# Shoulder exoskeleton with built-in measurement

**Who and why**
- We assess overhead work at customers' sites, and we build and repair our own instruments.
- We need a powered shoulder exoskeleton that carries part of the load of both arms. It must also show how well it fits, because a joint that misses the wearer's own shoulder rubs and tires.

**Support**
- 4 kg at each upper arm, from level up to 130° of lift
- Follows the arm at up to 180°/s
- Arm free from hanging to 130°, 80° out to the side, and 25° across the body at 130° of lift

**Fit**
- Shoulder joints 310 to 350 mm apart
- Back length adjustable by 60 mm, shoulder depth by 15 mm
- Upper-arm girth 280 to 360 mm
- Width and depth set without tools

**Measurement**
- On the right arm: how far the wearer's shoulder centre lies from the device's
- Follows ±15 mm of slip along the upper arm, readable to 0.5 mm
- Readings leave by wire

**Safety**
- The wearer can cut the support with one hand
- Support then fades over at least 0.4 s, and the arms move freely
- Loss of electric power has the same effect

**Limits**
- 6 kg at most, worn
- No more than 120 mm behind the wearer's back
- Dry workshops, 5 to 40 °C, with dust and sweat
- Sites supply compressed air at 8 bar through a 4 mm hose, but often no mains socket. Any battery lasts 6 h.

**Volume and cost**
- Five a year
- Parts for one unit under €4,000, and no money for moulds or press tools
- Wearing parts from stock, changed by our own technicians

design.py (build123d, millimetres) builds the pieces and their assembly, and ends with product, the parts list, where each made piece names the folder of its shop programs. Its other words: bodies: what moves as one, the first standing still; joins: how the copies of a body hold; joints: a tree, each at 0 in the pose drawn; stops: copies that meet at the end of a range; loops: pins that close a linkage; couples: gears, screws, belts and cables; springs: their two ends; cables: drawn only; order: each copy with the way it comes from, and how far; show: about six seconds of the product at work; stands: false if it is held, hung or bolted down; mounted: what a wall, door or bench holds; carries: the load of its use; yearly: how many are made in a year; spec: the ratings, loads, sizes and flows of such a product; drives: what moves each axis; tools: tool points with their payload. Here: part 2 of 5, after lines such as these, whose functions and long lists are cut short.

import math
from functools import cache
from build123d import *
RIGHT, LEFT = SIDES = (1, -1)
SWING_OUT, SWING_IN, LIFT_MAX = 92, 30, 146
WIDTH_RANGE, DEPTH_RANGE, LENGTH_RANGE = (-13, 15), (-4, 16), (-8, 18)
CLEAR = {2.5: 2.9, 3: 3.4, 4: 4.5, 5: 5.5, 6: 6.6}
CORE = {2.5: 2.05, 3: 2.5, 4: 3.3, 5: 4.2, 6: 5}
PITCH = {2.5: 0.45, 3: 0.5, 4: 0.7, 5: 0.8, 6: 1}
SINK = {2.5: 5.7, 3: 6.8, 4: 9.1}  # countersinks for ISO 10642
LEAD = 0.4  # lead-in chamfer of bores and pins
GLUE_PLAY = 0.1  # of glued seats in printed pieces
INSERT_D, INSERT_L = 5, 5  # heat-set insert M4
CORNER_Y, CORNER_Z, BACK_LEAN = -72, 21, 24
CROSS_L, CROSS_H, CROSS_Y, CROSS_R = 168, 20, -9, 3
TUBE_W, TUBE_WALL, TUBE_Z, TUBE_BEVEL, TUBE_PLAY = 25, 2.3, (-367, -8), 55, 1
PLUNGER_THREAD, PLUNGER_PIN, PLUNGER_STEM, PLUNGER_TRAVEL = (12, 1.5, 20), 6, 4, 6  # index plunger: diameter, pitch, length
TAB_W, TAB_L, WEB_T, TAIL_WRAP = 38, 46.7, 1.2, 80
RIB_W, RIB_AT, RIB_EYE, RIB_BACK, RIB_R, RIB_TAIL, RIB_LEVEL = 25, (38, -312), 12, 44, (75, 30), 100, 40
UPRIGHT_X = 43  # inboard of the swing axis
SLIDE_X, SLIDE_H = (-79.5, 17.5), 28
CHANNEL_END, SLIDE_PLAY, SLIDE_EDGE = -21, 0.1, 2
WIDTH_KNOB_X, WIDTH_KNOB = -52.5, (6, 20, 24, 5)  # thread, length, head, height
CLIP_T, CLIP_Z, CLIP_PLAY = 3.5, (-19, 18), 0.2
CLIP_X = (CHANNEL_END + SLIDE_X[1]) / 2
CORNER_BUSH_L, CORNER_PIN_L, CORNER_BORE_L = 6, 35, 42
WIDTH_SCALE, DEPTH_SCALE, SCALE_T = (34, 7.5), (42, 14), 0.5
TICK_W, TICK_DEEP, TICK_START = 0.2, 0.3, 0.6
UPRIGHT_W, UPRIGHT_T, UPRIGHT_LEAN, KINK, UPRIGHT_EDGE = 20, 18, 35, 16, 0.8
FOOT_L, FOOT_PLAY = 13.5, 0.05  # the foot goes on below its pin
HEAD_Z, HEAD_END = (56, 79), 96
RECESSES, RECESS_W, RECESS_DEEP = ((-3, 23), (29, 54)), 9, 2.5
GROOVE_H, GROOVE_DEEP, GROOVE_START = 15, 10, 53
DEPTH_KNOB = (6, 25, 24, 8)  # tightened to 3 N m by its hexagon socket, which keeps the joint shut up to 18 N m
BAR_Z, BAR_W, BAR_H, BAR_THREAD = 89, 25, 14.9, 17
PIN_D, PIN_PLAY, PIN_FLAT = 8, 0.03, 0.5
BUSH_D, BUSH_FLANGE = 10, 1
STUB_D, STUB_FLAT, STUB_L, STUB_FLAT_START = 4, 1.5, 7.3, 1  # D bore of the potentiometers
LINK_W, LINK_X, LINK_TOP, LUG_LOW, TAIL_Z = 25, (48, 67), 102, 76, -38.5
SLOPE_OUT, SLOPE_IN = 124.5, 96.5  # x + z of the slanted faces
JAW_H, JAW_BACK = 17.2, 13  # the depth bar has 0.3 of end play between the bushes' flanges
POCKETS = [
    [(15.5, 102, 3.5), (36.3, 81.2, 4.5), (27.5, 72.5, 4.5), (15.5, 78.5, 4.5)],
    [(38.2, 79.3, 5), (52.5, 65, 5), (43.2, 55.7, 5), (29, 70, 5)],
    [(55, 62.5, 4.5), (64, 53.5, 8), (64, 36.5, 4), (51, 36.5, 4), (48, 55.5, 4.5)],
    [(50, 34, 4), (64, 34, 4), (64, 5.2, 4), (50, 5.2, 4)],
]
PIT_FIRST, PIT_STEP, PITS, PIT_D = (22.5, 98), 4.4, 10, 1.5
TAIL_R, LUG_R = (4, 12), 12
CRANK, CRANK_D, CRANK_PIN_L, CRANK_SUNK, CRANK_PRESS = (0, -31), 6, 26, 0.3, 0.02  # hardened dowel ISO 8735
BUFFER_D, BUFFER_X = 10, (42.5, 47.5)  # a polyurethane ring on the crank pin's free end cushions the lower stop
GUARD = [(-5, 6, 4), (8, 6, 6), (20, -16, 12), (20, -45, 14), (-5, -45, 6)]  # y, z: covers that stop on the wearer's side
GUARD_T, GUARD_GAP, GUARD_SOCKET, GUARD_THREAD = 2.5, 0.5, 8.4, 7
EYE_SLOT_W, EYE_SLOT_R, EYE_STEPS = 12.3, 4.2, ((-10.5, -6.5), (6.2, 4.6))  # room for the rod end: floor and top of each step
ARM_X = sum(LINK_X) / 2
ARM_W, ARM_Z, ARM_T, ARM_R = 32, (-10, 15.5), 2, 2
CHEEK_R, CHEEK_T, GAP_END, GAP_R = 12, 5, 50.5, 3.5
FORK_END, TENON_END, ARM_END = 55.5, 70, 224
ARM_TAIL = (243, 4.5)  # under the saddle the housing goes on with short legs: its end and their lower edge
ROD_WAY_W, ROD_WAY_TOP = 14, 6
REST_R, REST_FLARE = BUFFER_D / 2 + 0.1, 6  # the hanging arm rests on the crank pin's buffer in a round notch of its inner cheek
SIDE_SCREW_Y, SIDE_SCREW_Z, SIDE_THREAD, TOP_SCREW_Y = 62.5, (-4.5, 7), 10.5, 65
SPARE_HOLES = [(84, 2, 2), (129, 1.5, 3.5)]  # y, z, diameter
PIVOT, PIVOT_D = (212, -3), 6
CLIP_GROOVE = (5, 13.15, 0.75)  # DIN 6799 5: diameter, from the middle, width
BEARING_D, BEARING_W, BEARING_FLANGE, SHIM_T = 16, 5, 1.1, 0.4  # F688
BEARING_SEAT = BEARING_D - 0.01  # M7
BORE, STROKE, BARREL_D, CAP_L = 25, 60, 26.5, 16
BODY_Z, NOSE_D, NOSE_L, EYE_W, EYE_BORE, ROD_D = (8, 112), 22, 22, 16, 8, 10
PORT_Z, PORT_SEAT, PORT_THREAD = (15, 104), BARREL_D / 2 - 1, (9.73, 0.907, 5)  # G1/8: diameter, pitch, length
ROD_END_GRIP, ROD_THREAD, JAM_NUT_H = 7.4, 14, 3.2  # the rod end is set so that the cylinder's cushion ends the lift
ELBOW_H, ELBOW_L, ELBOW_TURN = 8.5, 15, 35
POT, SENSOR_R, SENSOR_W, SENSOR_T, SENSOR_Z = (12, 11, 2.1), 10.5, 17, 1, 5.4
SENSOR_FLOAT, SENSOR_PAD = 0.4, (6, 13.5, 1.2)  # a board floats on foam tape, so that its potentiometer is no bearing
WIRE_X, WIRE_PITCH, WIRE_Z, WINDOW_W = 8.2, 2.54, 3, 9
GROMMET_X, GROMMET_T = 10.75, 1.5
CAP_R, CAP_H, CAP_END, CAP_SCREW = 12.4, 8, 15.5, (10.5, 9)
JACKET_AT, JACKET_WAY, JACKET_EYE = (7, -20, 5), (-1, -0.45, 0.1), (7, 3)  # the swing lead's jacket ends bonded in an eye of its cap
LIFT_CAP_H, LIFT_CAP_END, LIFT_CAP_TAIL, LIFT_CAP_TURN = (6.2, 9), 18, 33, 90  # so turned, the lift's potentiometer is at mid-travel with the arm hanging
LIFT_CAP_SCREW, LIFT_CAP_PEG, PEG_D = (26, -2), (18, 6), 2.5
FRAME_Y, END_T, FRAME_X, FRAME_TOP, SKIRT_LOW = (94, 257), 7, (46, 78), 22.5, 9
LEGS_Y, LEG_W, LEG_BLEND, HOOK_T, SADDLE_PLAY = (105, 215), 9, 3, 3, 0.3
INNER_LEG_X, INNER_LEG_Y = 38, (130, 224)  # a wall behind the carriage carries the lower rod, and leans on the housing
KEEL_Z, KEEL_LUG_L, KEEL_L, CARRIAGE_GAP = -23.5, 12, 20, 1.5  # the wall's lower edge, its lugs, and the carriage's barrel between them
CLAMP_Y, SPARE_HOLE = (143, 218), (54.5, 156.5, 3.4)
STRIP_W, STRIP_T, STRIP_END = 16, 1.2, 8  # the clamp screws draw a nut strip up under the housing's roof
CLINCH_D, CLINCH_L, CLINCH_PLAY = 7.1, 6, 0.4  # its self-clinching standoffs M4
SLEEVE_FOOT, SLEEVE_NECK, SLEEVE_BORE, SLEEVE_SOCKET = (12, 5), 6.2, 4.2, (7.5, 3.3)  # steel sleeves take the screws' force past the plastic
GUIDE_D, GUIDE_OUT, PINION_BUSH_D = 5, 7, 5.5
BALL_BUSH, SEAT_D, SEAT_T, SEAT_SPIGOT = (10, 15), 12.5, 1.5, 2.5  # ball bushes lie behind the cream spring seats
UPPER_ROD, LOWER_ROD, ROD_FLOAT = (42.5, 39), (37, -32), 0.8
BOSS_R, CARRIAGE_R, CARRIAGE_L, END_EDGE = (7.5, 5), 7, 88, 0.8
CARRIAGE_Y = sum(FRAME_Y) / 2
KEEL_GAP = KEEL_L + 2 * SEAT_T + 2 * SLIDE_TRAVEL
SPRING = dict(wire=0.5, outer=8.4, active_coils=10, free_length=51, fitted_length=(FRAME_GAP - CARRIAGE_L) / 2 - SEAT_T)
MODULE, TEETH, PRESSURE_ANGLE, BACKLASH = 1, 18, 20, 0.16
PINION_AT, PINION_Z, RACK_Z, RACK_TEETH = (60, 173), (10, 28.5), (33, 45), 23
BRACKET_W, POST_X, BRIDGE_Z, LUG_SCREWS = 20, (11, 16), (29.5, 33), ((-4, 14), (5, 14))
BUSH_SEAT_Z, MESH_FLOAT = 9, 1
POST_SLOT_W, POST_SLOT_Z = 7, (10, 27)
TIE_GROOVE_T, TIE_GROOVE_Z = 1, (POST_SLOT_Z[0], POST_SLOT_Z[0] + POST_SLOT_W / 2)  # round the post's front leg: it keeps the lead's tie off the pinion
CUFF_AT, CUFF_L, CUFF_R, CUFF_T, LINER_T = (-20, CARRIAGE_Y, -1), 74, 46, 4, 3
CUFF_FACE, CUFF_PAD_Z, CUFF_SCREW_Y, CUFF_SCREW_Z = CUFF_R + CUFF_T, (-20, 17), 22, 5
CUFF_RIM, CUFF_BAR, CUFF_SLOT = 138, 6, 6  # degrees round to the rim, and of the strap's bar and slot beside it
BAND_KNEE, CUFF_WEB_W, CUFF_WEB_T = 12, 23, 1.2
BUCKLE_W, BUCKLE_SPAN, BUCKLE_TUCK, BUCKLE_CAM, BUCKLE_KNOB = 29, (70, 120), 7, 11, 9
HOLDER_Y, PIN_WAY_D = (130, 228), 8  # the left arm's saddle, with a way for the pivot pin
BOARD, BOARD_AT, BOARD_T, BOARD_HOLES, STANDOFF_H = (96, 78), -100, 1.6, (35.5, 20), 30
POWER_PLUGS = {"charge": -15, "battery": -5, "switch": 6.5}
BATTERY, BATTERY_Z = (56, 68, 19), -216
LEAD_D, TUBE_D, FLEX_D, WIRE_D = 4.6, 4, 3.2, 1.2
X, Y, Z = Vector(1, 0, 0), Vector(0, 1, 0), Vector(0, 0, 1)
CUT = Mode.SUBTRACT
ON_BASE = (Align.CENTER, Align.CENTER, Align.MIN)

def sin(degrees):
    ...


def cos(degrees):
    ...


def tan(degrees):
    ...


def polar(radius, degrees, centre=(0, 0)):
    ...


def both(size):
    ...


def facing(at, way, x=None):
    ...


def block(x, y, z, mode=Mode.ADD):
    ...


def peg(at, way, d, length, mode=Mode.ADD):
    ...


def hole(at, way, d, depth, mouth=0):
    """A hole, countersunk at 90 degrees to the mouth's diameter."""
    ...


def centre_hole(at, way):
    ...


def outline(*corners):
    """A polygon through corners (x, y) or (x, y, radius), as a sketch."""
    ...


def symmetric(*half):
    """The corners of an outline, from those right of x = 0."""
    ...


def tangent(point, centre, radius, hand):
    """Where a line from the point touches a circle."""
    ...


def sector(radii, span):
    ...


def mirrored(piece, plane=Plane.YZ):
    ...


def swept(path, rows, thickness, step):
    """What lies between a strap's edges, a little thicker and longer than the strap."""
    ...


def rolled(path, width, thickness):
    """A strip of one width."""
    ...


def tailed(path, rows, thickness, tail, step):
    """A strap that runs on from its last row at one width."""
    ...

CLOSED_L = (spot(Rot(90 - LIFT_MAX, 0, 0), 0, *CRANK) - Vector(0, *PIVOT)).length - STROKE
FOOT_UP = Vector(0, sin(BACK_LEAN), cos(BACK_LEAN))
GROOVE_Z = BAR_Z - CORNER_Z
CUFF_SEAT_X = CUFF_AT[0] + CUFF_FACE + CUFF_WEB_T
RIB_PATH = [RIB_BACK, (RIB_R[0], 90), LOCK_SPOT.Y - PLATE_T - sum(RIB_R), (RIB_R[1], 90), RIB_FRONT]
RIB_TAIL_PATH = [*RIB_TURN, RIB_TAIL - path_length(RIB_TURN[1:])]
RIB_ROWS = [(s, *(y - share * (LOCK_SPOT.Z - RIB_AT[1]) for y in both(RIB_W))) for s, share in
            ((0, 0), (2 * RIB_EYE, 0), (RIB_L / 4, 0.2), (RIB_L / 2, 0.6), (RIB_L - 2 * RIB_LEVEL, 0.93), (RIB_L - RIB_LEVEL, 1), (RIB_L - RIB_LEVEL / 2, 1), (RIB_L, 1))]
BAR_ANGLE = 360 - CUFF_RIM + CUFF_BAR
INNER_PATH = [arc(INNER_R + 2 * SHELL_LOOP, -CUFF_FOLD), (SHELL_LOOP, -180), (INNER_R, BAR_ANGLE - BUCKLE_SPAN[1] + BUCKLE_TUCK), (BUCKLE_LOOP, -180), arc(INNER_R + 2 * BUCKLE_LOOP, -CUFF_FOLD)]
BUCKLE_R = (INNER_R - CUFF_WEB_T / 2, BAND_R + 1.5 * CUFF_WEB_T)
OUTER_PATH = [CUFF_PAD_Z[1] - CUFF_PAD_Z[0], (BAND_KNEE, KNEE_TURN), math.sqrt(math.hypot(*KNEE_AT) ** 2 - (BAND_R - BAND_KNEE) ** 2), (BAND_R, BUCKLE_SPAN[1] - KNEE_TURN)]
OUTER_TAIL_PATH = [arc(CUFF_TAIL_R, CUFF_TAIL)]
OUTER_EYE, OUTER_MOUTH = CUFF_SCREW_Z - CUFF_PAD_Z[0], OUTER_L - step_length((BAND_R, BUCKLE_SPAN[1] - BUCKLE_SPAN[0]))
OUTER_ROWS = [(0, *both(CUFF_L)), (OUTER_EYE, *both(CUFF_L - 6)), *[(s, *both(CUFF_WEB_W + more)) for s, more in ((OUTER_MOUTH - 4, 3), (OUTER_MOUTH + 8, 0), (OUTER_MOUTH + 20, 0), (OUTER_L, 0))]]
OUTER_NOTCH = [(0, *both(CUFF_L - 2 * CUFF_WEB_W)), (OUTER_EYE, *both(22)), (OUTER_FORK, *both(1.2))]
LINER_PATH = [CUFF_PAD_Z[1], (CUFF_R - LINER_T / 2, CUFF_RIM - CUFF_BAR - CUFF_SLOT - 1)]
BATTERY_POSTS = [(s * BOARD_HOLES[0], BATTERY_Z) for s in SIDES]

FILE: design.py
@cache
def make_rib_strap_right():
    with BuildPart() as band:
        add(tailed(RIB_PATH, RIB_ROWS, WEB_T, RIB_TAIL_PATH, 6))
        hole((RIB_EYE, 0, -1), Z, CLEAR[4], WEB_T + 2)
    return band.part


def make_rib_strap_left():
    return mirrored(make_rib_strap_right(), Plane.XZ)


def make_battery_holder():
    """Holds the pack down on the spine tube; its ears stand on two standoffs."""
    (w, h, t), ear = BATTERY, STANDOFF_H - TUBE_W
    with BuildPart() as holder:
        with BuildSketch():
            RectangleRounded(w + 4.4, h + 4.4, 3)
        extrude(amount=t + 2)
        with BuildSketch(Plane.XY.offset(ear)):
            RectangleRounded(2 * BOARD_HOLES[0] + 10, 16, 4)
        extrude(amount=4)
        block(both(w + 0.4), both(h + 0.4), (0, t), CUT)
        with BuildSketch():
            RectangleRounded(w - 14, h - 14, 5)
        extrude(amount=t + 2, mode=CUT)
        block([POWER_PLUGS["battery"] + x for x in both(9)], (0, h), (0, t - 5), CUT)  # way of the lead
        for x, _ in BATTERY_POSTS:
            hole((x, 0, ear), Z, CLEAR[3], 4)
    return holder.part


def make_controller_board():
    with BuildPart() as board:
        with BuildSketch():
            RectangleRounded(*BOARD, 2)
            with GridLocations(2 * BOARD_HOLES[0], 2 * BOARD_HOLES[1], 2, 2):
                Circle(1.6, mode=CUT)
        extrude(amount=BOARD_T)
    return board.part


# ---------------------------------------------------------------- shoulder
WIDTH_SLOT = (WIDTH_KNOB_X - sum(WIDTH_RANGE) / 2, WIDTH_RANGE[1] - WIDTH_RANGE[0] + WIDTH_KNOB[0], 6.5)  # middle, length, width


def channel_outline():
    h = (CROSS_H + SLIDE_PLAY) / 2
    return outline((SLIDE_X[0] - 12, -h), (CHANNEL_END - 2, -h, 5.5), (CHANNEL_END - 2, h, 5.5), (SLIDE_X[0] - 12, h))


def make_width_slide():
    with BuildPart() as slide:
        block(SLIDE_X, both(SLIDE_H), both(SLIDE_H))
        chamfer(slide.edges().filter_by(Axis.X).group_by(Axis.Y)[-1], SLIDE_EDGE)
        with BuildSketch(Plane.XZ.offset(-CROSS_Y)):
            add(channel_outline())
        extrude(amount=-SLIDE_H, mode=CUT)
        with BuildSketch(Plane.XZ), Locations((WIDTH_SLOT[0], 0)):
            SlotOverall(*WIDTH_SLOT[1:])
        extrude(amount=SLIDE_H, mode=CUT)
        block(both(UPRIGHT_W + 2 * SLIDE_PLAY), (-SLIDE_H, UPRIGHT_T / 2 + FOOT_PLAY), both(SLIDE_H), CUT)  # the upright's foot bears on the wall that is left, above and below its pin
        hole((SLIDE_X[1], 0, 0), -X, BUSH_D, CORNER_BORE_L, BUSH_D + 2 * LEAD)
        hole((CLIP_X, SLIDE_H / 2, 0), -Y, 3, SLIDE_H / 2 - UPRIGHT_T / 2)
    return slide.part


def make_corner_clip():
    """Covers the corner."""
    inside, length = SLIDE_H / 2 + CLIP_PLAY, SLIDE_X[1] - CHANNEL_END
    with BuildPart() as clip:
        block(both(length), (-inside - CLIP_T, inside + CLIP_T), CLIP_Z)
        chamfer(clip.edges().filter_by(Axis.X), 0.6)
        with BuildSketch(Plane.YZ):
            add(outline((-inside, -inside), (SLIDE_H / 2 - SLIDE_EDGE, -inside), (SLIDE_H / 2, SLIDE_EDGE - inside), (SLIDE_H / 2, CLIP_Z[1]), (-inside, CLIP_Z[1])))
        extrude(amount=length / 2, both=True, mode=CUT)
        hole((0, inside + CLIP_T, 0), -Y, CLEAR[3], CLIP_T + CLIP_PLAY, SINK[3])
    return clip.part


def upright_outline():
    half, corners = UPRIGHT_T / 2, []
    for side, head, radii in ((-1, HEAD_Z[1], (10, 18, 3)), (1, HEAD_Z[0], (10, 20, 3))):
        y, z = polar(side * half, -BACK_LEAN, polar(KINK, 90 - BACK_LEAN))
        corners.append([(*polar(side * half, -BACK_LEAN, polar(-FOOT_L, 90 - BACK_LEAN)), 2), (y, z, radii[0]), (y + (head - z) * tan(UPRIGHT_LEAN), head, radii[1]), (HEAD_END, head, radii[2])])
    return outline(*corners[0], *corners[1][::-1])


def recess_outlines():
    with BuildSketch() as sketch:
        for low, high in RECESSES:
            with Locations(polar((low + high) / 2, 90 - UPRIGHT_LEAN, polar(KINK, 90 - BACK_LEAN))):
                SlotOverall(high - low, RECESS_W, rotation=90 - UPRIGHT_LEAN)
    return sketch.sketch


def groove_outline():
    low, high = (GROOVE_Z + h for h in both(GROOVE_H))
    return outline((GROOVE_START, low, 2.5), (HEAD_END + 8, low), (HEAD_END + 8, high), (GROOVE_START, high, 2.5))


def depth_slot_outline():
    with BuildSketch() as sketch:
        with Locations((sum(DEPTH_RANGE) / 2 - CORNER_Y, GROOVE_Z)):
            SlotOverall(DEPTH_RANGE[1] - DEPTH_RANGE[0] + DEPTH_KNOB[0], CLEAR[DEPTH_KNOB[0]])
    return sketch.sketch


@cache
def make_upright_right():
    with BuildPart() as upright:
        with BuildSketch(Plane.YZ):
            add(upright_outline())
        extrude(amount=UPRIGHT_W / 2, both=True)
        chamfer(upright.edges().group_by(Axis.X)[0] + upright.edges().group_by(Axis.X)[-1], UPRIGHT_EDGE)
        for s in SIDES:
            with BuildSketch(Plane.YZ.offset(s * UPRIGHT_W / 2)):
                add(recess_outlines())
            extrude(amount=-s * RECESS_DEEP, mode=CUT)
        for sketch, depth in ((groove_outline(), GROOVE_DEEP), (depth_slot_outline(), UPRIGHT_W)):
            with BuildSketch(Plane.YZ.offset(UPRIGHT_W / 2)):
                add(sketch)
            extrude(amount=-depth, mode=CUT)
        hole((UPRIGHT_W / 2, 0, 0), -X, PIN_D, UPRIGHT_W, PIN_D + 2 * LEAD)
        hole((0, 0, 0), -FOOT_UP, 4, FOOT_L)  # set screw
    return upright.part


def make_upright_left():
    return mirrored(make_upright_right())


def ticks(size):
    """Millimetre ticks of a scale: x and length."""
    reach = int(size[0] / 2 - 1)
    return [(k, size[1] * (0.8 if k % 5 == 0 else 0.5)) for k in range(-reach, reach + 1)]


def scale_label(size):
    with BuildPart() as label:
        block(both(size[0]), (0, size[1]), (0, SCALE_T))
        with BuildSketch(Plane.XY.offset(SCALE_T)):
            for x, length in ticks(size):
                with Locations((x, TICK_START + length / 2)):
                    Rectangle(TICK_W, length)
        extrude(amount=-TICK_DEEP, mode=CUT)
    return label.part


def make_width_scale():
    return scale_label(WIDTH_SCALE)


def make_depth_scale():
    return scale_label(DEPTH_SCALE)


BAR_END = -UPRIGHT_X + UPRIGHT_W / 2 - GROOVE_DEEP


def bar_outline():
    """Round at the swing axis, with a corner that ends the inward swing."""
    r = BAR_W / 2
    corner = ((JAW_BACK - r * sin(SWING_IN)) / cos(SWING_IN), r)
    with BuildSketch() as sketch:
        Circle(r)
        add(outline((BAR_END, -r, 0.5), (0, -r), tangent(corner, (0, 0), r, -1), corner, (BAR_END, r, 0.5)))
    return sketch.sketch


def make_depth_bar():
    with BuildPart() as bar:
        extrude(bar_outline(), amount=BAR_H / 2, both=True)
        hole((0, 0, BAR_H / 2), -Z, PIN_D, BAR_H, PIN_D + 2 * LEAD)
        hole((0, BAR_W / 2, 0), -Y, 4, BAR_W / 2)  # set screw
        hole((BAR_END, 0, 0), X, DEPTH_KNOB[0], BAR_THREAD)
        hole((BAR_END, 0, 0), X, CORE[DEPTH_KNOB[0]], BAR_THREAD + 3)
    return bar.part


PIN_FLAT_L = 6


def joint_pin(length):
    """A pin from z = 0 down, with a flat for its set screw and a D stub for the sensor."""
    with BuildPart() as pin:
        peg((0, 0, 0), -Z, PIN_D - PIN_PLAY, length)
        peg((0, 0, 0), Z, STUB_D - PIN_PLAY, STUB_L)
        chamfer([e for e in pin.edges().filter_by(GeomType.CIRCLE) if e.radius > STUB_D / 2 or e.center().Z > 1], LEAD)
        block((STUB_FLAT, PIN_D), both(PIN_D), (STUB_FLAT_START, STUB_L), CUT)
        block((PIN_D / 2 - PIN_FLAT, PIN_D), both(PIN_D), [z - length / 2 for z in both(PIN_FLAT_L)], CUT)
        centre_hole((0, 0, -length), Z)
    return pin.part


def make_swing_pin():
    return joint_pin(LINK_TOP - LUG_LOW)


def make_lift_pin():
    with BuildPart() as pin:
        add(joint_pin(ARM_W))
        hole((0, 0, -ARM_W), Z, 3, GUARD_THREAD)  # for the guard's screw
        hole((0, 0, -ARM_W), Z, CORE[3], GUARD_THREAD + 2)
    return pin.part


def link_outline():
    inner, outer = LINK_X
    return outline((-LINK_W / 2, LINK_TOP), (SLOPE_OUT - LINK_TOP, LINK_TOP, 14), (outer, SLOPE_OUT - outer, 28), (outer, TAIL_Z), (inner, TAIL_Z), (inner, SLOPE_IN - inner, 14), (SLOPE_IN - LUG_LOW, LUG_LOW, 19), (-LINK_W / 2, LUG_LOW))


def tail_outline():
    return outline((-LINK_W / 2, LINK_TOP), (-LINK_W / 2, TAIL_Z, TAIL_R[0]), (LINK_W / 2, TAIL_Z, TAIL_R[1]), (LINK_W / 2, LINK_TOP))


def lug_outline():
    r = LINK_W / 2
    return outline((-r, -r, LUG_R), (LINK_X[1], -r), (LINK_X[1], r), (-r, r, LUG_R))


def pits():
    return [(PIT_FIRST[0] + k * PIT_STEP, PIT_FIRST[1] - k * PIT_STEP) for k in range(PITS)]


def eye_slot_outline(top):
    left, right = (ARM_X + x for x in both(EYE_SLOT_W))
    return outline((left, TAIL_Z - EYE_SLOT_W), (right, TAIL_Z - EYE_SLOT_W), (right, top, EYE_SLOT_R), (left, top, EYE_SLOT_R))


@cache
def make_link_right():
    with BuildPart() as link:
        with BuildSketch(Plane.XZ):
            add(link_outline())
            for pocket in POCKETS:
                add(outline(*pocket), mode=CUT)
        extrude(amount=LINK_W / 2, both=True)
        with BuildSketch(Plane.YZ):
            add(tail_outline())
        extrude(amount=LINK_X[1], both=True, mode=Mode.INTERSECT)
        extrude(lug_outline(), amount=LINK_TOP, both=True, mode=Mode.INTERSECT)
        block((-LINK_W, JAW_BACK), both(LINK_W), [BAR_Z + z for z in both(JAW_H)], CUT)
        for floor, top in EYE_STEPS:
            with BuildSketch(Plane.XZ.offset(-floor)):
                add(eye_slot_outline(top))
            extrude(amount=-LINK_W, mode=CUT)
        hole((0, 0, LINK_TOP), -Z, BUSH_D, LINK_TOP - LUG_LOW, BUSH_D + 2 * LEAD)
        for at, d in (((0, 0), PIN_D), (CRANK, CRANK_D - CRANK_PRESS)):
            hole((LINK_X[1], *at), -X, d, LINK_X[1] - LINK_X[0], d + 2 * LEAD)
        hole((ARM_X, -LINK_W / 2, 0), Y, 4, LINK_W / 2, 5)  # set screw
        for k in SIDES:
            hole((CAP_SCREW[0], k * CAP_SCREW[1], LINK_TOP), -Z, 2.5, LINK_TOP - BAR_Z)  # the sensor cap's screw and peg
        for x, z in pits():
            hole((x, -LINK_W / 2, z), Y, PIT_D, PIT_D)
    return link.part


def make_link_left():
    return mirrored(make_link_right())


PIN_END_X = ARM_X - ARM_W / 2
GUARD_X = PIN_END_X - GUARD_GAP - GUARD_T


@cache
def make_stop_guard_right():
    """Screwed to the lift pin's inner end; its socket on the crank pin keeps it from turning, and holds the buffer on."""
    with BuildPart() as guard:
        with BuildSketch(Plane.YZ.offset(GUARD_X)):
            add(outline(*GUARD))
        extrude(amount=GUARD_T)
        fillet(guard.edges().group_by(Axis.X)[0], 1.2)
        peg((GUARD_X + GUARD_T, 0, 0), X, PIN_D - 1, GUARD_GAP)
        peg((GUARD_X + GUARD_T, *CRANK), X, GUARD_SOCKET, BUFFER_X[0] - GUARD_X - GUARD_T)
        hole((BUFFER_X[0], *CRANK), -X, CRANK_D + 0.2, 2.2)
        hole((GUARD_X, 0, 0), X, CLEAR[3], GUARD_T + GUARD_GAP, SINK[3])
    return guard.part


def make_stop_guard_left():
    return mirrored(make_stop_guard_right())


# ---------------------------------------------------------------- sensors
def sensor_outline(grow=0):
    with BuildSketch() as sketch:
        Circle(SENSOR_R + grow)
        Rectangle(4 * SENSOR_R, SENSOR_W + 2 * grow, mode=Mode.INTERSECT)
    return sketch.sketch


def make_sensor_board():
    with BuildPart() as board:
        extrude(sensor_outline(), amount=SENSOR_T)
        hole((0, 0, 0), Z, STUB_D + 1, SENSOR_T)
    return board.part


def make_sensor_pad():
    return ring(*SENSOR_PAD[:2], (0, SENSOR_PAD[2]))


def sensor_room(bore, turn=0):
    """What a cap leaves free: the board's seat, the way of its wires and of the shaft."""
    with BuildPart() as room:
        extrude(sensor_outline(SENSOR_FLOAT), amount=SENSOR_Z + SENSOR_PAD[2])
        block((0, 2 * SENSOR_R), both(WINDOW_W), (0, SENSOR_Z))
        peg((0, 0, 0), Z, bore, 10)
    return Rot(0, 0, turn) * room.part


@cache
def make_swing_cap_right():
    with BuildPart() as cap:
        extrude(outline((-CAP_R, -CAP_R, CAP_R), (CAP_END, -CAP_R, 1), (CAP_END, CAP_R, 1), (-CAP_R, CAP_R, CAP_R)), amount=CAP_H)
        chamfer(cap.edges().group_by(Axis.Z)[-1], 0.4)
        with Locations(facing(JACKET_AT, JACKET_WAY, Vector(JACKET_WAY).cross(Z))):
            block((0, 11), both(3), (0, JACKET_EYE[1]))
            peg((0, 0, 0), Z, *JACKET_EYE)
            hole((0, 0, 0), Z, LEAD_D + GLUE_PLAY, JACKET_EYE[1])
        add(sensor_room(5.2), mode=CUT)
        hole((CAP_SCREW[0], -CAP_SCREW[1], CAP_H), -Z, CLEAR[2.5], CAP_H, SINK[2.5])
        peg((*CAP_SCREW, 0), -Z, PEG_D - 0.3, 3)
    return cap.part


def make_swing_cap_left():
    return mirrored(make_swing_cap_right(), Plane.XZ)


@cache
def make_lift_cap_right():
    r = CHEEK_R
    with BuildPart() as cap:
        extrude(outline((-r, -r, r), (LIFT_CAP_END, -r, 1), (LIFT_CAP_END, r, 5), (-r, r, r)), amount=LIFT_CAP_H[1])
        chamfer(cap.edges().group_by(Axis.Z)[-1], 0.4)
        extrude(outline((r, 2 - r), (LIFT_CAP_TAIL, 2 - r, 8), (LIFT_CAP_TAIL, r, 7), (r, r)), amount=LIFT_CAP_H[0])
        add(sensor_room(5.2, LIFT_CAP_TURN), mode=CUT)
        hole((*LIFT_CAP_SCREW, LIFT_CAP_H[0]), -Z, CLEAR[2.5], LIFT_CAP_H[0], SINK[2.5])
        peg((*LIFT_CAP_PEG, 0), -Z, PEG_D - 0.3, 3)
    return cap.part


def make_lift_cap_left():
    return mirrored(make_lift_cap_right(), Plane.XZ)


def make_wire_grommet():
    """Grips the wires that bend with a joint, in the window of their cap"""
    with BuildPart() as grommet:
        block(both(WINDOW_W), (0, SENSOR_Z), (0, GROMMET_T))
        for k in (-1, 0, 1):
            hole((k * WIRE_PITCH, WIRE_Z, 0), Z, WIRE_D - 0.1, GROMMET_T)
    return grommet.part


# ---------------------------------------------------------------- arm
def fork_outline():
    low, high = (GAP_END, ARM_Z[0]), (GAP_END, ARM_Z[1])
    with BuildSketch() as sketch:
        Circle(CHEEK_R)
        add(outline(tangent(low, (0, 0), CHEEK_R, -1), low, (TENON_END, ARM_Z[0]), (TENON_END, ARM_Z[1]), high, tangent(high, (0, 0), CHEEK_R, 1)))
    return sketch.sketch


def gap_outline():
    x = ARM_W / 2 - CHEEK_T
    return outline((-x, -2 * CHEEK_R), (x, -2 * CHEEK_R), (x, GAP_END, GAP_R), (-x, GAP_END, GAP_R))


def rest_outline():
    """The notch flares toward the lift axis, as the pin comes in on its circle."""
    y, top, low = -CRANK[1], CRANK[0] + BUFFER_D / 2, -CHEEK_R - 6
    with BuildSketch() as sketch:
        with Locations(centre := (y, top - REST_R)):
            Circle(REST_R)
        add(outline(mouth := (y - REST_R - REST_FLARE, low), (y + REST_R, low), (y + REST_R, centre[1]), tangent(mouth, centre, REST_R, -1)))
    return sketch.sketch


def tenon_outline():
    x, top = ARM_W / 2 - ARM_T - 0.05, ARM_Z[1] - ARM_T
    return outline((-x, ARM_Z[0]), (x, ARM_Z[0]), (x, top, ARM_R + 0.5), (-x, top, ARM_R + 0.5))


@cache
def make_fork_right():
    with BuildPart() as fork:
        with BuildSketch(Plane.YZ):
            add(fork_outline())
        extrude(amount=ARM_W / 2, both=True)
        with BuildSketch(Plane.XZ.offset(-TENON_END)):
            Rectangle(2 * ARM_W, 2 * ARM_W)
            add(tenon_outline(), mode=CUT)
        extrude(amount=TENON_END - FORK_END, mode=CUT)
        extrude(gap_outline(), amount=ARM_W, both=True, mode=CUT)
        block(both(ROD_WAY_W), (0, TENON_END), (-CHEEK_R, ROD_WAY_TOP), CUT)
        with BuildSketch(Plane.YZ):
            add(rest_outline())
        extrude(amount=-ARM_W, mode=CUT)
        hole((ARM_W / 2, 0, 0), -X, BEARING_SEAT, ARM_W)
        hole((0, TOP_SCREW_Y, ARM_Z[1]), -Z, 4, ARM_Z[1])
        for z in SIDE_SCREW_Z:
            for k in SIDES:
                hole((k * ARM_W / 2, SIDE_SCREW_Y, z), -k * X, 4, SIDE_THREAD)
                hole((k * ARM_W / 2, SIDE_SCREW_Y, z), -k * X, CORE[4], SIDE_THREAD + 1.5)
        for at in (LIFT_CAP_SCREW, LIFT_CAP_PEG):
            hole((ARM_W / 2, *at), -X, 2.5, CHEEK_T)
    return fork.part

def make_fork_left():
    return mirrored(make_fork_right())


CLAMP_SLOTS, CLAMP_SLOT = [(0, y + sum(LENGTH_RANGE) / 2) for y in CLAMP_Y], (LENGTH_RANGE[1] - LENGTH_RANGE[0] + CLINCH_D, CLINCH_D + CLINCH_PLAY)
HOUSING_HOLES = [*[(SIDE_SCREW_Y, z, CLEAR[4]) for z in SIDE_SCREW_Z], *SPARE_HOLES, (*PIVOT, PIVOT_D)]


def channel_section(inset):
    x, top, r = ARM_W / 2 - inset, ARM_Z[1] - inset, ARM_R + ARM_T - inset
    return outline((-x, ARM_Z[0]), (x, ARM_Z[0]), (x, top, r), (-x, top, r))


def make_arm_housing():
    with BuildPart() as housing:
        with BuildSketch(Plane.XZ.offset(-ARM_TAIL[0])):
            add(channel_section(0))
            add(channel_section(ARM_T), mode=CUT)
        extrude(amount=ARM_TAIL[0] - FORK_END)
        block(both(ARM_W), (ARM_END, ARM_TAIL[0]), (ARM_Z[0], ARM_TAIL[1]), CUT)
        for y, z, d in HOUSING_HOLES:
            hole((ARM_W / 2, y, z), -X, d, ARM_W)
        hole((0, TOP_SCREW_Y, ARM_Z[1]), -Z, CLEAR[4], ARM_T)
        with BuildSketch(Plane.XY.offset(ARM_Z[1])), Locations(*CLAMP_SLOTS):
            SlotOverall(*CLAMP_SLOT, rotation=90)  # the nut strip's standoffs run in these, and end the length setting
        extrude(amount=-ARM_T, mode=CUT)
    return housing.part


STRIP_L, STRIP_Z = CLAMP_Y[1] - CLAMP_Y[0] + 2 * STRIP_END, ARM_Z[1] - ARM_T - STRIP_T
SLEEVE_L = FRAME_TOP - ARM_Z[1]


def make_nut_strip():
    with BuildPart() as strip:
        with BuildSketch():
            RectangleRounded(STRIP_L, STRIP_W, 3)
            with GridLocations(CLAMP_Y[1] - CLAMP_Y[0], 0, 2, 1):
                Circle(CLINCH_D / 2, mode=CUT)
        extrude(amount=STRIP_T)
    return strip.part


def make_clamp_sleeve():
    """Stands on the housing's roof, over a standoff of the nut strip; the screw's head bears on its neck."""
    with BuildPart() as sleeve:
        peg((0, 0, 0), Z, *SLEEVE_FOOT)
        peg((0, 0, 0), Z, SLEEVE_NECK, SLEEVE_L)
        hole((0, 0, 0), Z, SLEEVE_BORE, SLEEVE_L)
        hole((0, 0, 0), Z, *SLEEVE_SOCKET)
    return sleeve.part


def make_pivot_pin():
    d, start, width = CLIP_GROOVE
    with BuildPart() as pin:
        Cylinder((PIVOT_D - PIN_PLAY) / 2, ARM_W)
        chamfer(pin.edges().filter_by(GeomType.CIRCLE), LEAD)
        with BuildSketch(Plane.XY.offset(start), Plane.XY.offset(-start - width)):
            Circle(PIVOT_D)
            Circle(d / 2, mode=CUT)
        extrude(amount=width, mode=CUT)
        centre_hole((0, 0, ARM_W / 2), -Z)
    return pin.part


# ---------------------------------------------------------------- measuring slide
SADDLE_X = (ARM_X - ARM_W / 2 - SADDLE_PLAY, ARM_X + ARM_W / 2 + SADDLE_PLAY)
SADDLE_Z = ARM_Z[1]
HOOK_Z = ARM_Z[0] - HOOK_T


def saddle_room():
    """The housing's way through a saddle, which sits on its roof; the hooks under its edges only guide it."""
    (a, b), r, hook, low = SADDLE_X, ARM_R + ARM_T, ARM_T + SADDLE_PLAY, ARM_Z[0] - SADDLE_PLAY
    return outline((a + hook, HOOK_Z - 5), (b - hook, HOOK_Z - 5), (b - hook, low), (b, low), (b, SADDLE_Z, r), (a, SADDLE_Z, r), (a, low), (a + hook, low))


def across(y):
    """The plane across the arm at y; it faces the shoulder."""
    return Plane.XZ.offset(-y)


def end_plate_outline():
    shoulder, waist = (FRAME_X[1], FRAME_TOP - 0.5, 5), (INNER_LEG_X, 18, 20)
    with BuildSketch() as sketch:
        add(outline((FRAME_X[1], SKIRT_LOW), shoulder, tangent(shoulder, UPPER_ROD, BOSS_R[0], 1), tangent(waist, UPPER_ROD, BOSS_R[0], -1), waist, (INNER_LEG_X, SKIRT_LOW)))
        with Locations(UPPER_ROD):
            Circle(BOSS_R[0])
    return sketch.sketch


def clamp_holes():
    """Seats of the clamp sleeves. The screws are tightened to 1.5 N m, metal on metal."""
    for y in CLAMP_Y:
        hole((ARM_X, y, SADDLE_Z), Z, SLEEVE_FOOT[0] + GLUE_PLAY, SLEEVE_FOOT[1])
        hole((ARM_X, y, SADDLE_Z), Z, SLEEVE_NECK + GLUE_PLAY, SLEEVE_L)


KEEL_X = SADDLE_X[0] + SADDLE_PLAY + ARM_T
KEEL_END = KEEL_GAP / 2 + KEEL_LUG_L
GUIDE_Y = (FRAME_Y[0] - GUIDE_OUT, FRAME_Y[1] - 2)
LOWER_ROD_Y = (CARRIAGE_Y - KEEL_END - 4, CARRIAGE_Y + KEEL_END - 2)
GUIDE_L, LOWER_ROD_L = GUIDE_Y[1] - GUIDE_Y[0], LOWER_ROD_Y[1] - LOWER_ROD_Y[0]


def keel_lug_outline():
    inner, outer = (INNER_LEG_X, KEEL_Z), (KEEL_X, KEEL_Z)
    with BuildSketch() as sketch:
        add(outline(inner, LOWER_ROD, tangent(outer, LOWER_ROD, BOSS_R[1], -1), outer))
        with Locations(LOWER_ROD):
            Circle(BOSS_R[1])
    return sketch.sketch


def make_slide_frame():
    near, far = FRAME_Y
    with BuildPart() as frame:
        with BuildSketch(across(near + END_T), across(far)):
            add(end_plate_outline())
        extrude(amount=END_T)
        fillet([e for e in frame.edges().filter_by(Plane.XZ) if e.bounding_box().max.Z > SKIRT_LOW + 1], END_EDGE)
        with BuildSketch(across(far - END_T / 2)):
            add(outline((FRAME_X[0], SKIRT_LOW), (FRAME_X[1], SKIRT_LOW), (FRAME_X[1], FRAME_TOP, 6), (FRAME_X[0], FRAME_TOP, 1)))
        extrude(amount=far - near - END_T)
        with BuildSketch(Plane.XY.offset(SADDLE_Z)):  # blends into the end plates
            for y, k in ((near + END_T, 1), (far - END_T, -1)):
                add(outline((FRAME_X[0] - 6.5, y), (FRAME_X[0], y, 6), (FRAME_X[0], y + 8 * k), (FRAME_X[0] + 2, y + 8 * k), (FRAME_X[0] + 2, y - k), (FRAME_X[0] - 6.5, y - k)))
        extrude(amount=FRAME_TOP - SADDLE_Z)
        with BuildSketch(Plane.YZ.offset(FRAME_X[1])):  # the legs, blended into the skirt
            for y in LEGS_Y:
                heel = y + LEG_W
                add(outline((y, SKIRT_LOW + 1), (y, HOOK_Z, 1), (heel, HOOK_Z, 2), (heel, SKIRT_LOW, LEG_BLEND), (heel + 2 * LEG_BLEND, SKIRT_LOW), (heel + 2 * LEG_BLEND, SKIRT_LOW + 1)))
        extrude(amount=-8)
        block((INNER_LEG_X, KEEL_X), (near + END_EDGE, near + END_T - END_EDGE), (HOOK_Z, SKIRT_LOW))  # inner hook
        block((INNER_LEG_X, FRAME_X[0] + 2), INNER_LEG_Y, (HOOK_Z, FRAME_TOP - 0.5))
        with BuildSketch(across(far - END_T + 2)):
            add(saddle_room())
        extrude(amount=far - near, mode=CUT)
        block((INNER_LEG_X, KEEL_X), INNER_LEG_Y, (KEEL_Z, HOOK_Z))
        with BuildSketch(across(CARRIAGE_Y + KEEL_END), across(CARRIAGE_Y - KEEL_GAP / 2)):
            add(keel_lug_outline())
        extrude(amount=KEEL_LUG_L)
        x, y = PINION_AT
        block((x, x + POST_X[1] + 1), [y + v for v in both(BRACKET_W)], (FRAME_TOP - 5, FRAME_TOP))  # seat of the bracket
        block((x - 12, x + 7), (y - BRACKET_W / 2 - 3.7, y - BRACKET_W / 2 - 0.2), (FRAME_TOP, FRAME_TOP + 5))  # its fence
        for u, v in LUG_SCREWS:
            hole((x + u, y + v, FRAME_TOP), -Z, 1.7, 5.5)
        clamp_holes()
        hole((*SPARE_HOLE[:2], SADDLE_Z), Z, SPARE_HOLE[2], FRAME_TOP)
        hole((UPPER_ROD[0], GUIDE_Y[1], UPPER_ROD[1]), -Y, GUIDE_D + GLUE_PLAY, GUIDE_L)
        with BuildSketch(across(LOWER_ROD_Y[1])), Locations(LOWER_ROD):  # this rod is bonded where the carriage holds it
            SlotOverall(GUIDE_D + ROD_FLOAT, GUIDE_D + GLUE_PLAY, rotation=math.degrees(math.atan2(UPPER_ROD[1] - LOWER_ROD[1], UPPER_ROD[0] - LOWER_ROD[0])))
        extrude(amount=LOWER_ROD_L, mode=CUT)
    return frame.part


def ground_rod(length):
    with BuildPart() as rod:
        peg((0, 0, 0), Z, GUIDE_D, length)
        chamfer(rod.edges().filter_by(GeomType.CIRCLE), LEAD)
    return rod.part


def make_guide_rod():
    return ground_rod(GUIDE_L)


def make_lower_rod():
    return ground_rod(LOWER_ROD_L)


def make_spring_seat():
    """Closes a barrel of the carriage over its ball bush, clear of the rod."""
    return flanged_bush(GUIDE_D + 0.8, BALL_BUSH[0], SEAT_T + SEAT_SPIGOT, SEAT_D, SEAT_T)


def make_spring():
    with BuildPart() as spring:
        peg((0, 0, 0), Z, SPRING["outer"], SPRING["fitted_length"])
        hole((0, 0, 0), Z, SPRING["outer"] - 2 * SPRING["wire"], SPRING["fitted_length"])
    return spring.part


PITCH_R = MODULE * TEETH / 2
RODS = [(UPPER_ROD, CARRIAGE_L), (LOWER_ROD, KEEL_L)]  # with the length of their barrels; the lower one ends the travel


def rack_outline():
    line, pitch = PINION_AT[0] - PITCH_R, math.pi * MODULE
    flank = lambda h: pitch / 4 - BACKLASH / 4 - h * tan(PRESSURE_ANGLE)
    teeth = [(line + h, PINION_AT[1] + (k - RACK_TEETH // 2) * pitch + side * flank(h)) for k in range(RACK_TEETH) for side, h in ((-1, -1.25), (-1, 1), (1, 1), (1, -1.25))]
    return outline((UPPER_ROD[0], teeth[0][1]), *teeth, (UPPER_ROD[0], teeth[-1][1]))


def cuff_inserts():
    for k in SIDES:
        hole((CUFF_SEAT_X, CUFF_AT[1] + k * CUFF_SCREW_Y, CUFF_AT[2] + CUFF_SCREW_Z), X, INSERT_D, INSERT_L + 2)


def make_carriage():
    inner, ledge, heel = INNER_LEG_X - CARRIAGE_GAP, FRAME_TOP + 1, CUFF_AT[2] + CUFF_PAD_Z[0]
    with BuildPart() as carriage:
        with BuildSketch(across(CARRIAGE_Y + CARRIAGE_L / 2)):
            add(outline((CUFF_SEAT_X, heel), (inner, heel), (inner, ledge, 1), (FRAME_X[0] - 0.7, ledge, 1), (FRAME_X[0] - 0.7, UPPER_ROD[1]),
                        tangent((CUFF_SEAT_X, 10), UPPER_ROD, CARRIAGE_R, -1), (CUFF_SEAT_X, 10, 20)))
        extrude(amount=CARRIAGE_L)
        block((CUFF_SEAT_X, inner), [CARRIAGE_Y + y for y in both(KEEL_L)], (LOWER_ROD[1], heel))
        for (x, z), length in RODS:
            peg((x, CARRIAGE_Y - length / 2, z), Y, 2 * CARRIAGE_R, length)
        with BuildSketch(Plane.XY.offset(RACK_Z[0])):
            add(rack_outline())
        extrude(amount=RACK_Z[1] - RACK_Z[0])
        for (x, z), length in RODS:
            hole((x, CARRIAGE_Y - length / 2, z), Y, GUIDE_D + 2, length)
            for k in SIDES:
                hole((x, CARRIAGE_Y + k * length / 2, z), -k * Y, BALL_BUSH[0] + GLUE_PLAY, SEAT_SPIGOT + BALL_BUSH[1], BALL_BUSH[0] + 2 * LEAD)
        cuff_inserts()
    return carriage.part


def d_section(play=0):
    with BuildSketch() as sketch:
        Circle((STUB_D + play) / 2)
        with Locations((STUB_FLAT + play / 2 + STUB_D / 2, 0)):
            Rectangle(STUB_D, STUB_D, mode=CUT)
    return sketch.sketch


def make_pinion():
    base, root, tip = PITCH_R * cos(PRESSURE_ANGLE), PITCH_R - 1.25 * MODULE, PITCH_R + MODULE
    involute = lambda r: math.degrees(math.tan(a := math.acos(base / r)) - a)
    half = lambda r: 90 / TEETH - math.degrees(BACKLASH / 4 / PITCH_R) + involute(PITCH_R) - involute(max(r, base))
    with BuildPart() as pinion:
        with BuildSketch():
            with BuildLine():
                for k in range(TEETH):
                    middle = (k + 0.5) * 360 / TEETH
                    for side in SIDES:
                        Line(*(polar(r, middle + side * half(r)) for r in (root, base)))
                        ThreePointArc(*(polar(r, middle + side * half(r)) for r in (base, PITCH_R, tip)))
                    CenterArc((0, 0), tip, middle - half(tip), 2 * half(tip))
                    CenterArc((0, 0), root, middle + half(root), 360 / TEETH - 2 * half(root))
            make_face()
            add(d_section(GLUE_PLAY), mode=CUT)
        extrude(amount=PINION_Z[1] - PINION_Z[0], dir=Z)
    return pinion.part


SHAFT_Z, SHAFT_HEAD = (1, BRIDGE_Z[1] + 0.2), (6.5, 3)


def make_pinion_shaft():
    with BuildPart() as shaft:
        peg((0, 0, SHAFT_Z[0]), Z, STUB_D - PIN_PLAY, SHAFT_Z[1] - SHAFT_Z[0])
        peg((0, 0, SHAFT_Z[1]), Z, *SHAFT_HEAD)
        chamfer(shaft.edges().group_by(Axis.Z)[0] + shaft.edges().group_by(Axis.Z)[-1], LEAD)
        block((STUB_FLAT, STUB_D), both(STUB_D), (SHAFT_Z[0], PINION_Z[1]), CUT)
    return shaft.part


def make_sensor_bracket():
    w, top = BRACKET_W / 2, BRIDGE_Z[1] + 2.5
    with BuildPart() as bracket:
        extrude(outline((-CAP_R + 0.4, -w, 2), (POST_X[1], -w), (POST_X[1], w), (-CAP_R + 0.4, w, 2)), amount=CAP_H)
        extrude(outline((-8, w), (9, w), (9, w + 7.5, 3), (-8, w + 7.5, 3)), amount=2)  # lug for its screws
        with BuildSketch(Plane.YZ.offset(POST_X[0])):
            add(outline((-w, 0), (w, 0), (w, top, 8), (-w, top, 8)))
            with Locations((0, sum(POST_SLOT_Z) / 2)):
                SlotOverall(POST_SLOT_Z[1] - POST_SLOT_Z[0], POST_SLOT_W, rotation=90, mode=CUT)
        extrude(amount=POST_X[1] - POST_X[0])
        block(POST_X, (0, POST_SLOT_W / 2), TIE_GROOVE_Z, CUT)
        block((POST_X[0], POST_X[0] + TIE_GROOVE_T), (0, w), TIE_GROOVE_Z, CUT)
        block((-6, POST_X[0]), both(10), BRIDGE_Z)
        peg((0, 0, 0), Z, 11, BUSH_SEAT_Z)
        add(sensor_room(PINION_BUSH_D + GLUE_PLAY), mode=CUT)
        hole((0, 0, BRIDGE_Z[0]), Z, PINION_BUSH_D + GLUE_PLAY, BRIDGE_Z[1] - BRIDGE_Z[0])
        with BuildSketch(), Locations(*LUG_SCREWS):
            SlotOverall(2.5 + MESH_FLOAT, 2.5)  # to set the pinion's mesh
        extrude(amount=2, mode=CUT)
    return bracket.part


# ---------------------------------------------------------------- cuffs
def make_cuff_holder():
    """The plain saddle of the left arm."""
    heel = CUFF_AT[2] + CUFF_PAD_Z[0]
    with BuildPart() as holder:
        with BuildSketch(across(HOLDER_Y[1])):
            add(outline((CUFF_SEAT_X, heel, 1), (INNER_LEG_X, heel, 1), (SADDLE_X[0], HOOK_Z), (FRAME_X[1], HOOK_Z, 1), (FRAME_X[1], FRAME_TOP, 6), (INNER_LEG_X, FRAME_TOP, 6), (CUFF_SEAT_X, 8, 4)))
            add(saddle_room(), mode=CUT)
        extrude(amount=HOLDER_Y[1] - HOLDER_Y[0])
        hole((FRAME_X[1], *PIVOT), -X, PIN_WAY_D, FRAME_X[1] - SADDLE_X[1])
        clamp_holes()
        cuff_inserts()
        mirror(about=Plane.YZ, mode=Mode.REPLACE)
    return holder.part


def make_cuff_shell():
    wall, middle, slot_w = (CUFF_R, CUFF_R + CUFF_T), CUFF_R + CUFF_T / 2, CUFF_WEB_W + 2
    with BuildPart() as shell:
        with BuildSketch(Plane.XZ):
            add(sector(wall, (-CUFF_RIM, 0)))
            with Locations(polar(middle, -CUFF_RIM)):
                Circle(CUFF_T / 2)
            add(outline(polar(middle, -45), (CUFF_FACE, CUFF_PAD_Z[0]), (CUFF_FACE, CUFF_PAD_Z[1]), (CUFF_R, CUFF_PAD_Z[1], 1), (CUFF_R, 0), polar(middle, -22)))
        extrude(amount=CUFF_L / 2, both=True)
        with BuildSketch(Plane.XZ):  # the inner strap's slot, with a round edge
            add(sector((wall[0] - 1, wall[1] + 1), (BAR_ANGLE, BAR_ANGLE + CUFF_SLOT)))
            with Locations(polar(middle, BAR_ANGLE)):
                Circle(CUFF_T / 2, mode=CUT)
        extrude(amount=slot_w / 2, both=True, mode=CUT)
        for k in SIDES:
            hole((CUFF_R, k * CUFF_SCREW_Y, CUFF_SCREW_Z), X, CLEAR[4], CUFF_FACE - CUFF_R, SINK[4])
    return shell.part


LINER_W = CUFF_L - 2


def make_cuff_liner():
    return rolled(LINER_PATH, LINER_W, LINER_T)


def make_outer_strap():
    """Two legs that meet at the buckle, and the tail that sets the girth."""
    with BuildPart() as band:
        add(tailed(OUTER_PATH, OUTER_ROWS, CUFF_WEB_T, OUTER_TAIL_PATH, 4))
        add(swept(OUTER_PATH, OUTER_NOTCH, CUFF_WEB_T, 4), mode=CUT)
        for k in SIDES:
            hole((OUTER_EYE, k * CUFF_SCREW_Y, -1), Z, CLEAR[4], CUFF_WEB_T + 2)
    return band.part


def make_inner_strap():
    return rolled(INNER_PATH, CUFF_WEB_W, CUFF_WEB_T)


# ---------------------------------------------------------------- bought parts
def hexagon(at, flats, height, mode=Mode.ADD):
    with BuildSketch(Plane.XY.offset(at)) as sketch:
        RegularPolygon(flats / 2, 6, major_radius=False)
    extrude(Pos(0, 0, at) * sketch.sketch_local, amount=height, mode=mode)


def ring(bore, d, z):
    with BuildPart() as part:
        peg((0, 0, z[0]), Z, d, z[1] - z[0])
        hole((0, 0, z[0]), Z, bore, z[1] - z[0])
    return part.part


def screw(kind, d, length, head, height):
    """The bearing face lies on z = 0; a countersunk screw's top does."""
    top = 0 if kind in ("sunk", "set") else height
    with BuildPart() as part:
        if kind == "sunk":
            with Locations(facing((0, 0, 0), -Z)):
                Cone(head / 2, d / 2, (head - d) / 2, align=ON_BASE)
        elif kind != "set":
            peg((0, 0, 0), Z, head, height)
            fillet(part.edges().group_by(Axis.Z)[-1], height * {"cap": 0.1, "pan": 0.55, "button": 0.85}[kind])
        peg((0, 0, 0), -Z, d, length)
        chamfer(part.edges().group_by(Axis.Z)[0], d * 0.12)
        if kind == "pan":
            for size in ((d * 1.05, d * 0.22), (d * 0.22, d * 1.05)):
                block(both(size[0]), both(size[1]), (top - height * 0.6, top), CUT)
        else:
            hexagon(top, d * {"cap": 0.75, "set": 0.5}.get(kind, 0.6), -d * 0.42, CUT)
    return part.part


def nut(d, flats, height):
    with BuildPart() as part:
        hexagon(0, flats, height)
        hole((0, 0, 0), Z, d, height)
    return part.part


def dowel(d, length):
    with BuildPart() as pin:
        peg((0, 0, 0), Z, d, length)
        chamfer(pin.edges().filter_by(GeomType.CIRCLE), d / 10)
    return pin.part


def make_crank_pin():
    """Solid, with a thread in its outer end to pull it by."""
    with BuildPart() as pin:
        add(dowel(CRANK_D, CRANK_PIN_L))
        hole((0, 0, 0), Z, CORE[4], 6, 4.3)
    return pin.part


def thumb_screw(d, length, head, height, key=0):
    with BuildPart() as part:
        peg((0, 0, 0), Z, head, height)
        chamfer(part.edges().filter_by(GeomType.CIRCLE), height * 0.12)
        with Locations((0, 0, height / 2)), PolarLocations(head / 2, round(head * 2.5)):
            Box(0.5, 0.5, height, rotation=(0, 0, 45), mode=CUT)
        peg((0, 0, 0), -Z, d, length)
        chamfer(part.edges().group_by(Axis.Z)[0], PITCH[d] * 0.6)
        if key:
            hexagon(height, key, -4, CUT)
        else:
            hole((0, 0, height), -Z, 0.6, 0.6, 1.6)
    return part.part


def make_plunger_body():
    d, _, length = PLUNGER_THREAD
    with BuildPart() as body:
        peg((0, 0, 0), -Z, d, length)
        chamfer(body.edges().group_by(Axis.Z)[0], 0.9)
        hexagon(0, 14, 7)
        hole((0, 0, 7), -Z, PLUNGER_STEM + 0.06, 7)
        hole((0, 0, 0), -Z, PLUNGER_PIN + 0.06, length)
    return body.part


def make_height_knob():
    """The plunger's pin with its knob."""
    tip = PLUNGER_THREAD[2] + PLUNGER_TRAVEL
    with BuildPart() as plunger:
        with BuildSketch(Plane.XZ):
            add(outline((0, -tip), (PLUNGER_PIN / 2, -tip, 0.6), (PLUNGER_PIN / 2, -PLUNGER_TRAVEL), (PLUNGER_STEM / 2, -PLUNGER_TRAVEL), (PLUNGER_STEM / 2, 7), (7.7, 7), (7.7, 15, 6), (13.5, 23, 3), (9, 31, 6), (0, 31)))
        revolve(axis=Axis.Z)
    return plunger.part


def make_ball_bush():
    d, length = BALL_BUSH
    with BuildPart() as bush:
        peg((0, 0, 0), Z, d, length)
        chamfer(bush.edges().filter_by(GeomType.CIRCLE), 0.2)
        for z in (2.4, length - 3.5):  # grooves for retaining rings
            add(ring(d - 0.4, d + 1, (z, z + 1.1)), mode=CUT)
        hole((0, 0, 0), Z, GUIDE_D + 0.04, length)
    return bush.part


def flanged_bush(bore, d, length, flange, thick=BUSH_FLANGE):
    """The flange's underside lies on z = 0."""
    with BuildPart() as bush:
        peg((0, 0, 0), Z, flange, thick)
        peg((0, 0, 0), -Z, d, length - thick)
        hole((0, 0, thick), -Z, bore, length)
    return bush.part


BALL_ROW = [BEARING_FLANGE - BEARING_W / 2 + z for z in both(2)]


def make_bearing_outer():
    with BuildPart() as race:
        add(flanged_bush(11.1, BEARING_D, BEARING_W, 18, BEARING_FLANGE))
        hole((0, 0, BALL_ROW[0] - 0.02), Z, 14.04, BALL_ROW[1] - BALL_ROW[0] + 0.04)
    return race.part


def make_bearing_inner():
    """The inner ring with its row of balls."""
    with BuildPart() as race:
        add(ring(PIN_D, 11, (BEARING_FLANGE - BEARING_W, BEARING_FLANGE)))
        add(ring(PIN_D, 14, BALL_ROW))
    return race.part


def make_e_clip():
    with BuildPart() as clip:
        add(ring(CLIP_GROOVE[0], 11, (0, 0.7)))
        block((0, 6), both(4.1), (0, 0.7), CUT)
    return clip.part


def make_cylinder_body():
    low, high = BODY_Z
    with BuildPart() as body:
        for z, length in ((low, CAP_L), (low + CAP_L + 0.2, high - low - 2 * CAP_L - 0.4), (high - CAP_L, CAP_L)):
            peg((0, 0, z), Z, BARREL_D, length)
        chamfer(body.edges().filter_by(GeomType.CIRCLE), 0.3)
        peg((0, 0, low + 1), Z, BARREL_D - 0.8, high - low - 2)
        peg((0, 0, high), Z, NOSE_D, NOSE_L)
        with BuildSketch(Plane.YZ):
            add(outline(*symmetric((EYE_W / 2, -EYE_W / 2, EYE_W / 2 - 0.5), (EYE_W / 2, low + 1))))
        extrude(amount=EYE_W / 2, both=True)
        hole((-EYE_W / 2, 0, 0), X, EYE_BORE, EYE_W)
        hole((0, 0, low + CAP_L), Z, BORE, high - low - 2 * CAP_L)
        hole((0, 0, low + 3), Z, ROD_D + 0.1, high + NOSE_L)
        for z in PORT_Z:
            hole((0, PORT_SEAT, z), Y, 14.5, 2)
            hole((0, PORT_SEAT, z), -Y, PORT_THREAD[0], PORT_THREAD[2] + 1)
            hole((0, PORT_SEAT, z), -Y, 2.5, PORT_SEAT)
    return body.part


def make_cylinder_rod():
    """Drawn fully in."""
    low = BODY_Z[0] + CAP_L
    with BuildPart() as rod:
        peg((0, 0, low), Z, BORE - 0.1, BODY_Z[1] - CAP_L - STROKE - low)
        peg((0, 0, low), Z, ROD_D, ROD_TIP - low)
        chamfer(rod.edges().group_by(Axis.Z)[-1], 0.5)
        for k in SIDES:  # spanner flats
            block((k * 4.5, k * ROD_D), both(ROD_D), (ROD_TIP - 6, ROD_TIP), CUT)
        hole((0, 0, ROD_TIP), -Z, 6, ROD_THREAD)
    return rod.part


ROD_END_D = 6  # bore in the ball (H7)
ROD_END_TH = 6  # thread
ROD_END_PITCH = 1  # thread pitch
ROD_END_B = 9  # ball width
ROD_END_C = 6.75  # eye width
ROD_END_HEAD = 20  # eye diameter
ROD_END_BALL = 12.7  # ball diameter
ROD_END_H = 36  # ball's centre to the end of the stud
ROD_END_TL = 22  # thread length


def make_rod_end_body():
    neck = -ROD_END_BALL / 4 - ROD_END_HEAD / 4
    with BuildPart() as body:
        with Locations(Location((0, 0, 0), (90, 0, 0))):
            Cylinder(ROD_END_HEAD / 2, ROD_END_C)
        fillet(body.edges().filter_by(GeomType.CIRCLE), ROD_END_C * 0.15)
        with BuildSketch(Plane.XZ):  # half of the neck and stud, turned about z
            add(outline((0, neck), (ROD_END_TH * 0.58, neck), (ROD_END_TH * 0.56, -ROD_END_HEAD / 2 - ROD_END_PITCH), (ROD_END_TH / 2, ROD_END_TL - ROD_END_H),
                        (ROD_END_TH / 2, ROD_END_PITCH - ROD_END_H), (ROD_END_TH / 2 - ROD_END_PITCH * 0.7, -ROD_END_H), (0, -ROD_END_H)))
        revolve(axis=Axis.Z)
        with Locations(Location((0, ROD_END_C / 2, 0), (90, 0, 0)), Location((0, -ROD_END_C / 2, 0), (90, 0, 0))):
            Cylinder(ROD_END_BALL * 0.35 + ROD_END_HEAD * 0.15, ROD_END_C * 0.1, mode=Mode.SUBTRACT)  # the race lies a little below the eye's faces
        Sphere(ROD_END_BALL / 2 + 0.03, mode=Mode.SUBTRACT)
    return body.part


def make_rod_end_ball():
    with BuildPart() as ball:
        Sphere(ROD_END_BALL / 2)
        Box(ROD_END_BALL, ROD_END_B, ROD_END_BALL, mode=Mode.INTERSECT)
        with Locations(Location((0, 0, 0), (90, 0, 0))):
            Cylinder(ROD_END_D / 2, ROD_END_B, mode=Mode.SUBTRACT)
    return ball.part


ROD_TIP = CLOSED_L - ROD_END_H + ROD_END_GRIP


def make_elbow():
    d, _, length = PORT_THREAD
    with BuildPart() as elbow:
        peg((0, 0, 0), -Z, d, length)
        hexagon(0, 12, 3)
        peg((0, 0, 3), Z, 8, ELBOW_H - 3)
        peg((-4.3, 0, ELBOW_H), X, 8.6, ELBOW_L + 2.3)
        hole((0, 0, -length), Z, 2.5, ELBOW_H + length)
        hole((ELBOW_L, 0, ELBOW_H), -X, TUBE_D + 0.2, ELBOW_L + 1)
    return elbow.part


def make_elbow_collar():
    with BuildPart() as collar:
        peg((ELBOW_L - 2, 0, ELBOW_H), X, 8, 2)
        hole((ELBOW_L, 0, ELBOW_H), -X, TUBE_D + 0.2, 2)
    return collar.part


def make_vent():
    with BuildPart() as vent:
        peg((0, 0, 0), -Z, PORT_THREAD[0], PORT_THREAD[2])
        hexagon(0, 12, 3)
        peg((0, 0, 3), Z, 10, 1.5)
    return vent.part


def make_pot():
    with BuildPart() as pot:
        with BuildSketch():
            RectangleRounded(*POT[:2], 2)
        extrude(amount=POT[2])
        hole((0, 0, 0), Z, 6.1, POT[2])
        hole((0, 0, 0.55), Z, 8.1, 1)
    return pot.part


def make_pot_rotor():
    with BuildPart() as rotor:
        peg((0, 0, 0.1), Z, 6, POT[2] - 0.1)
        peg((0, 0, 0.6), Z, 8, 0.9)
        extrude(d_section(0.01), amount=POT[2], mode=CUT)
    return rotor.part


CAM_BED = Rot(0, 90 - BUCKLE_SPAN[0] - BUCKLE_CAM, 0) * Pos(0, 0, BUCKLE_R[1])
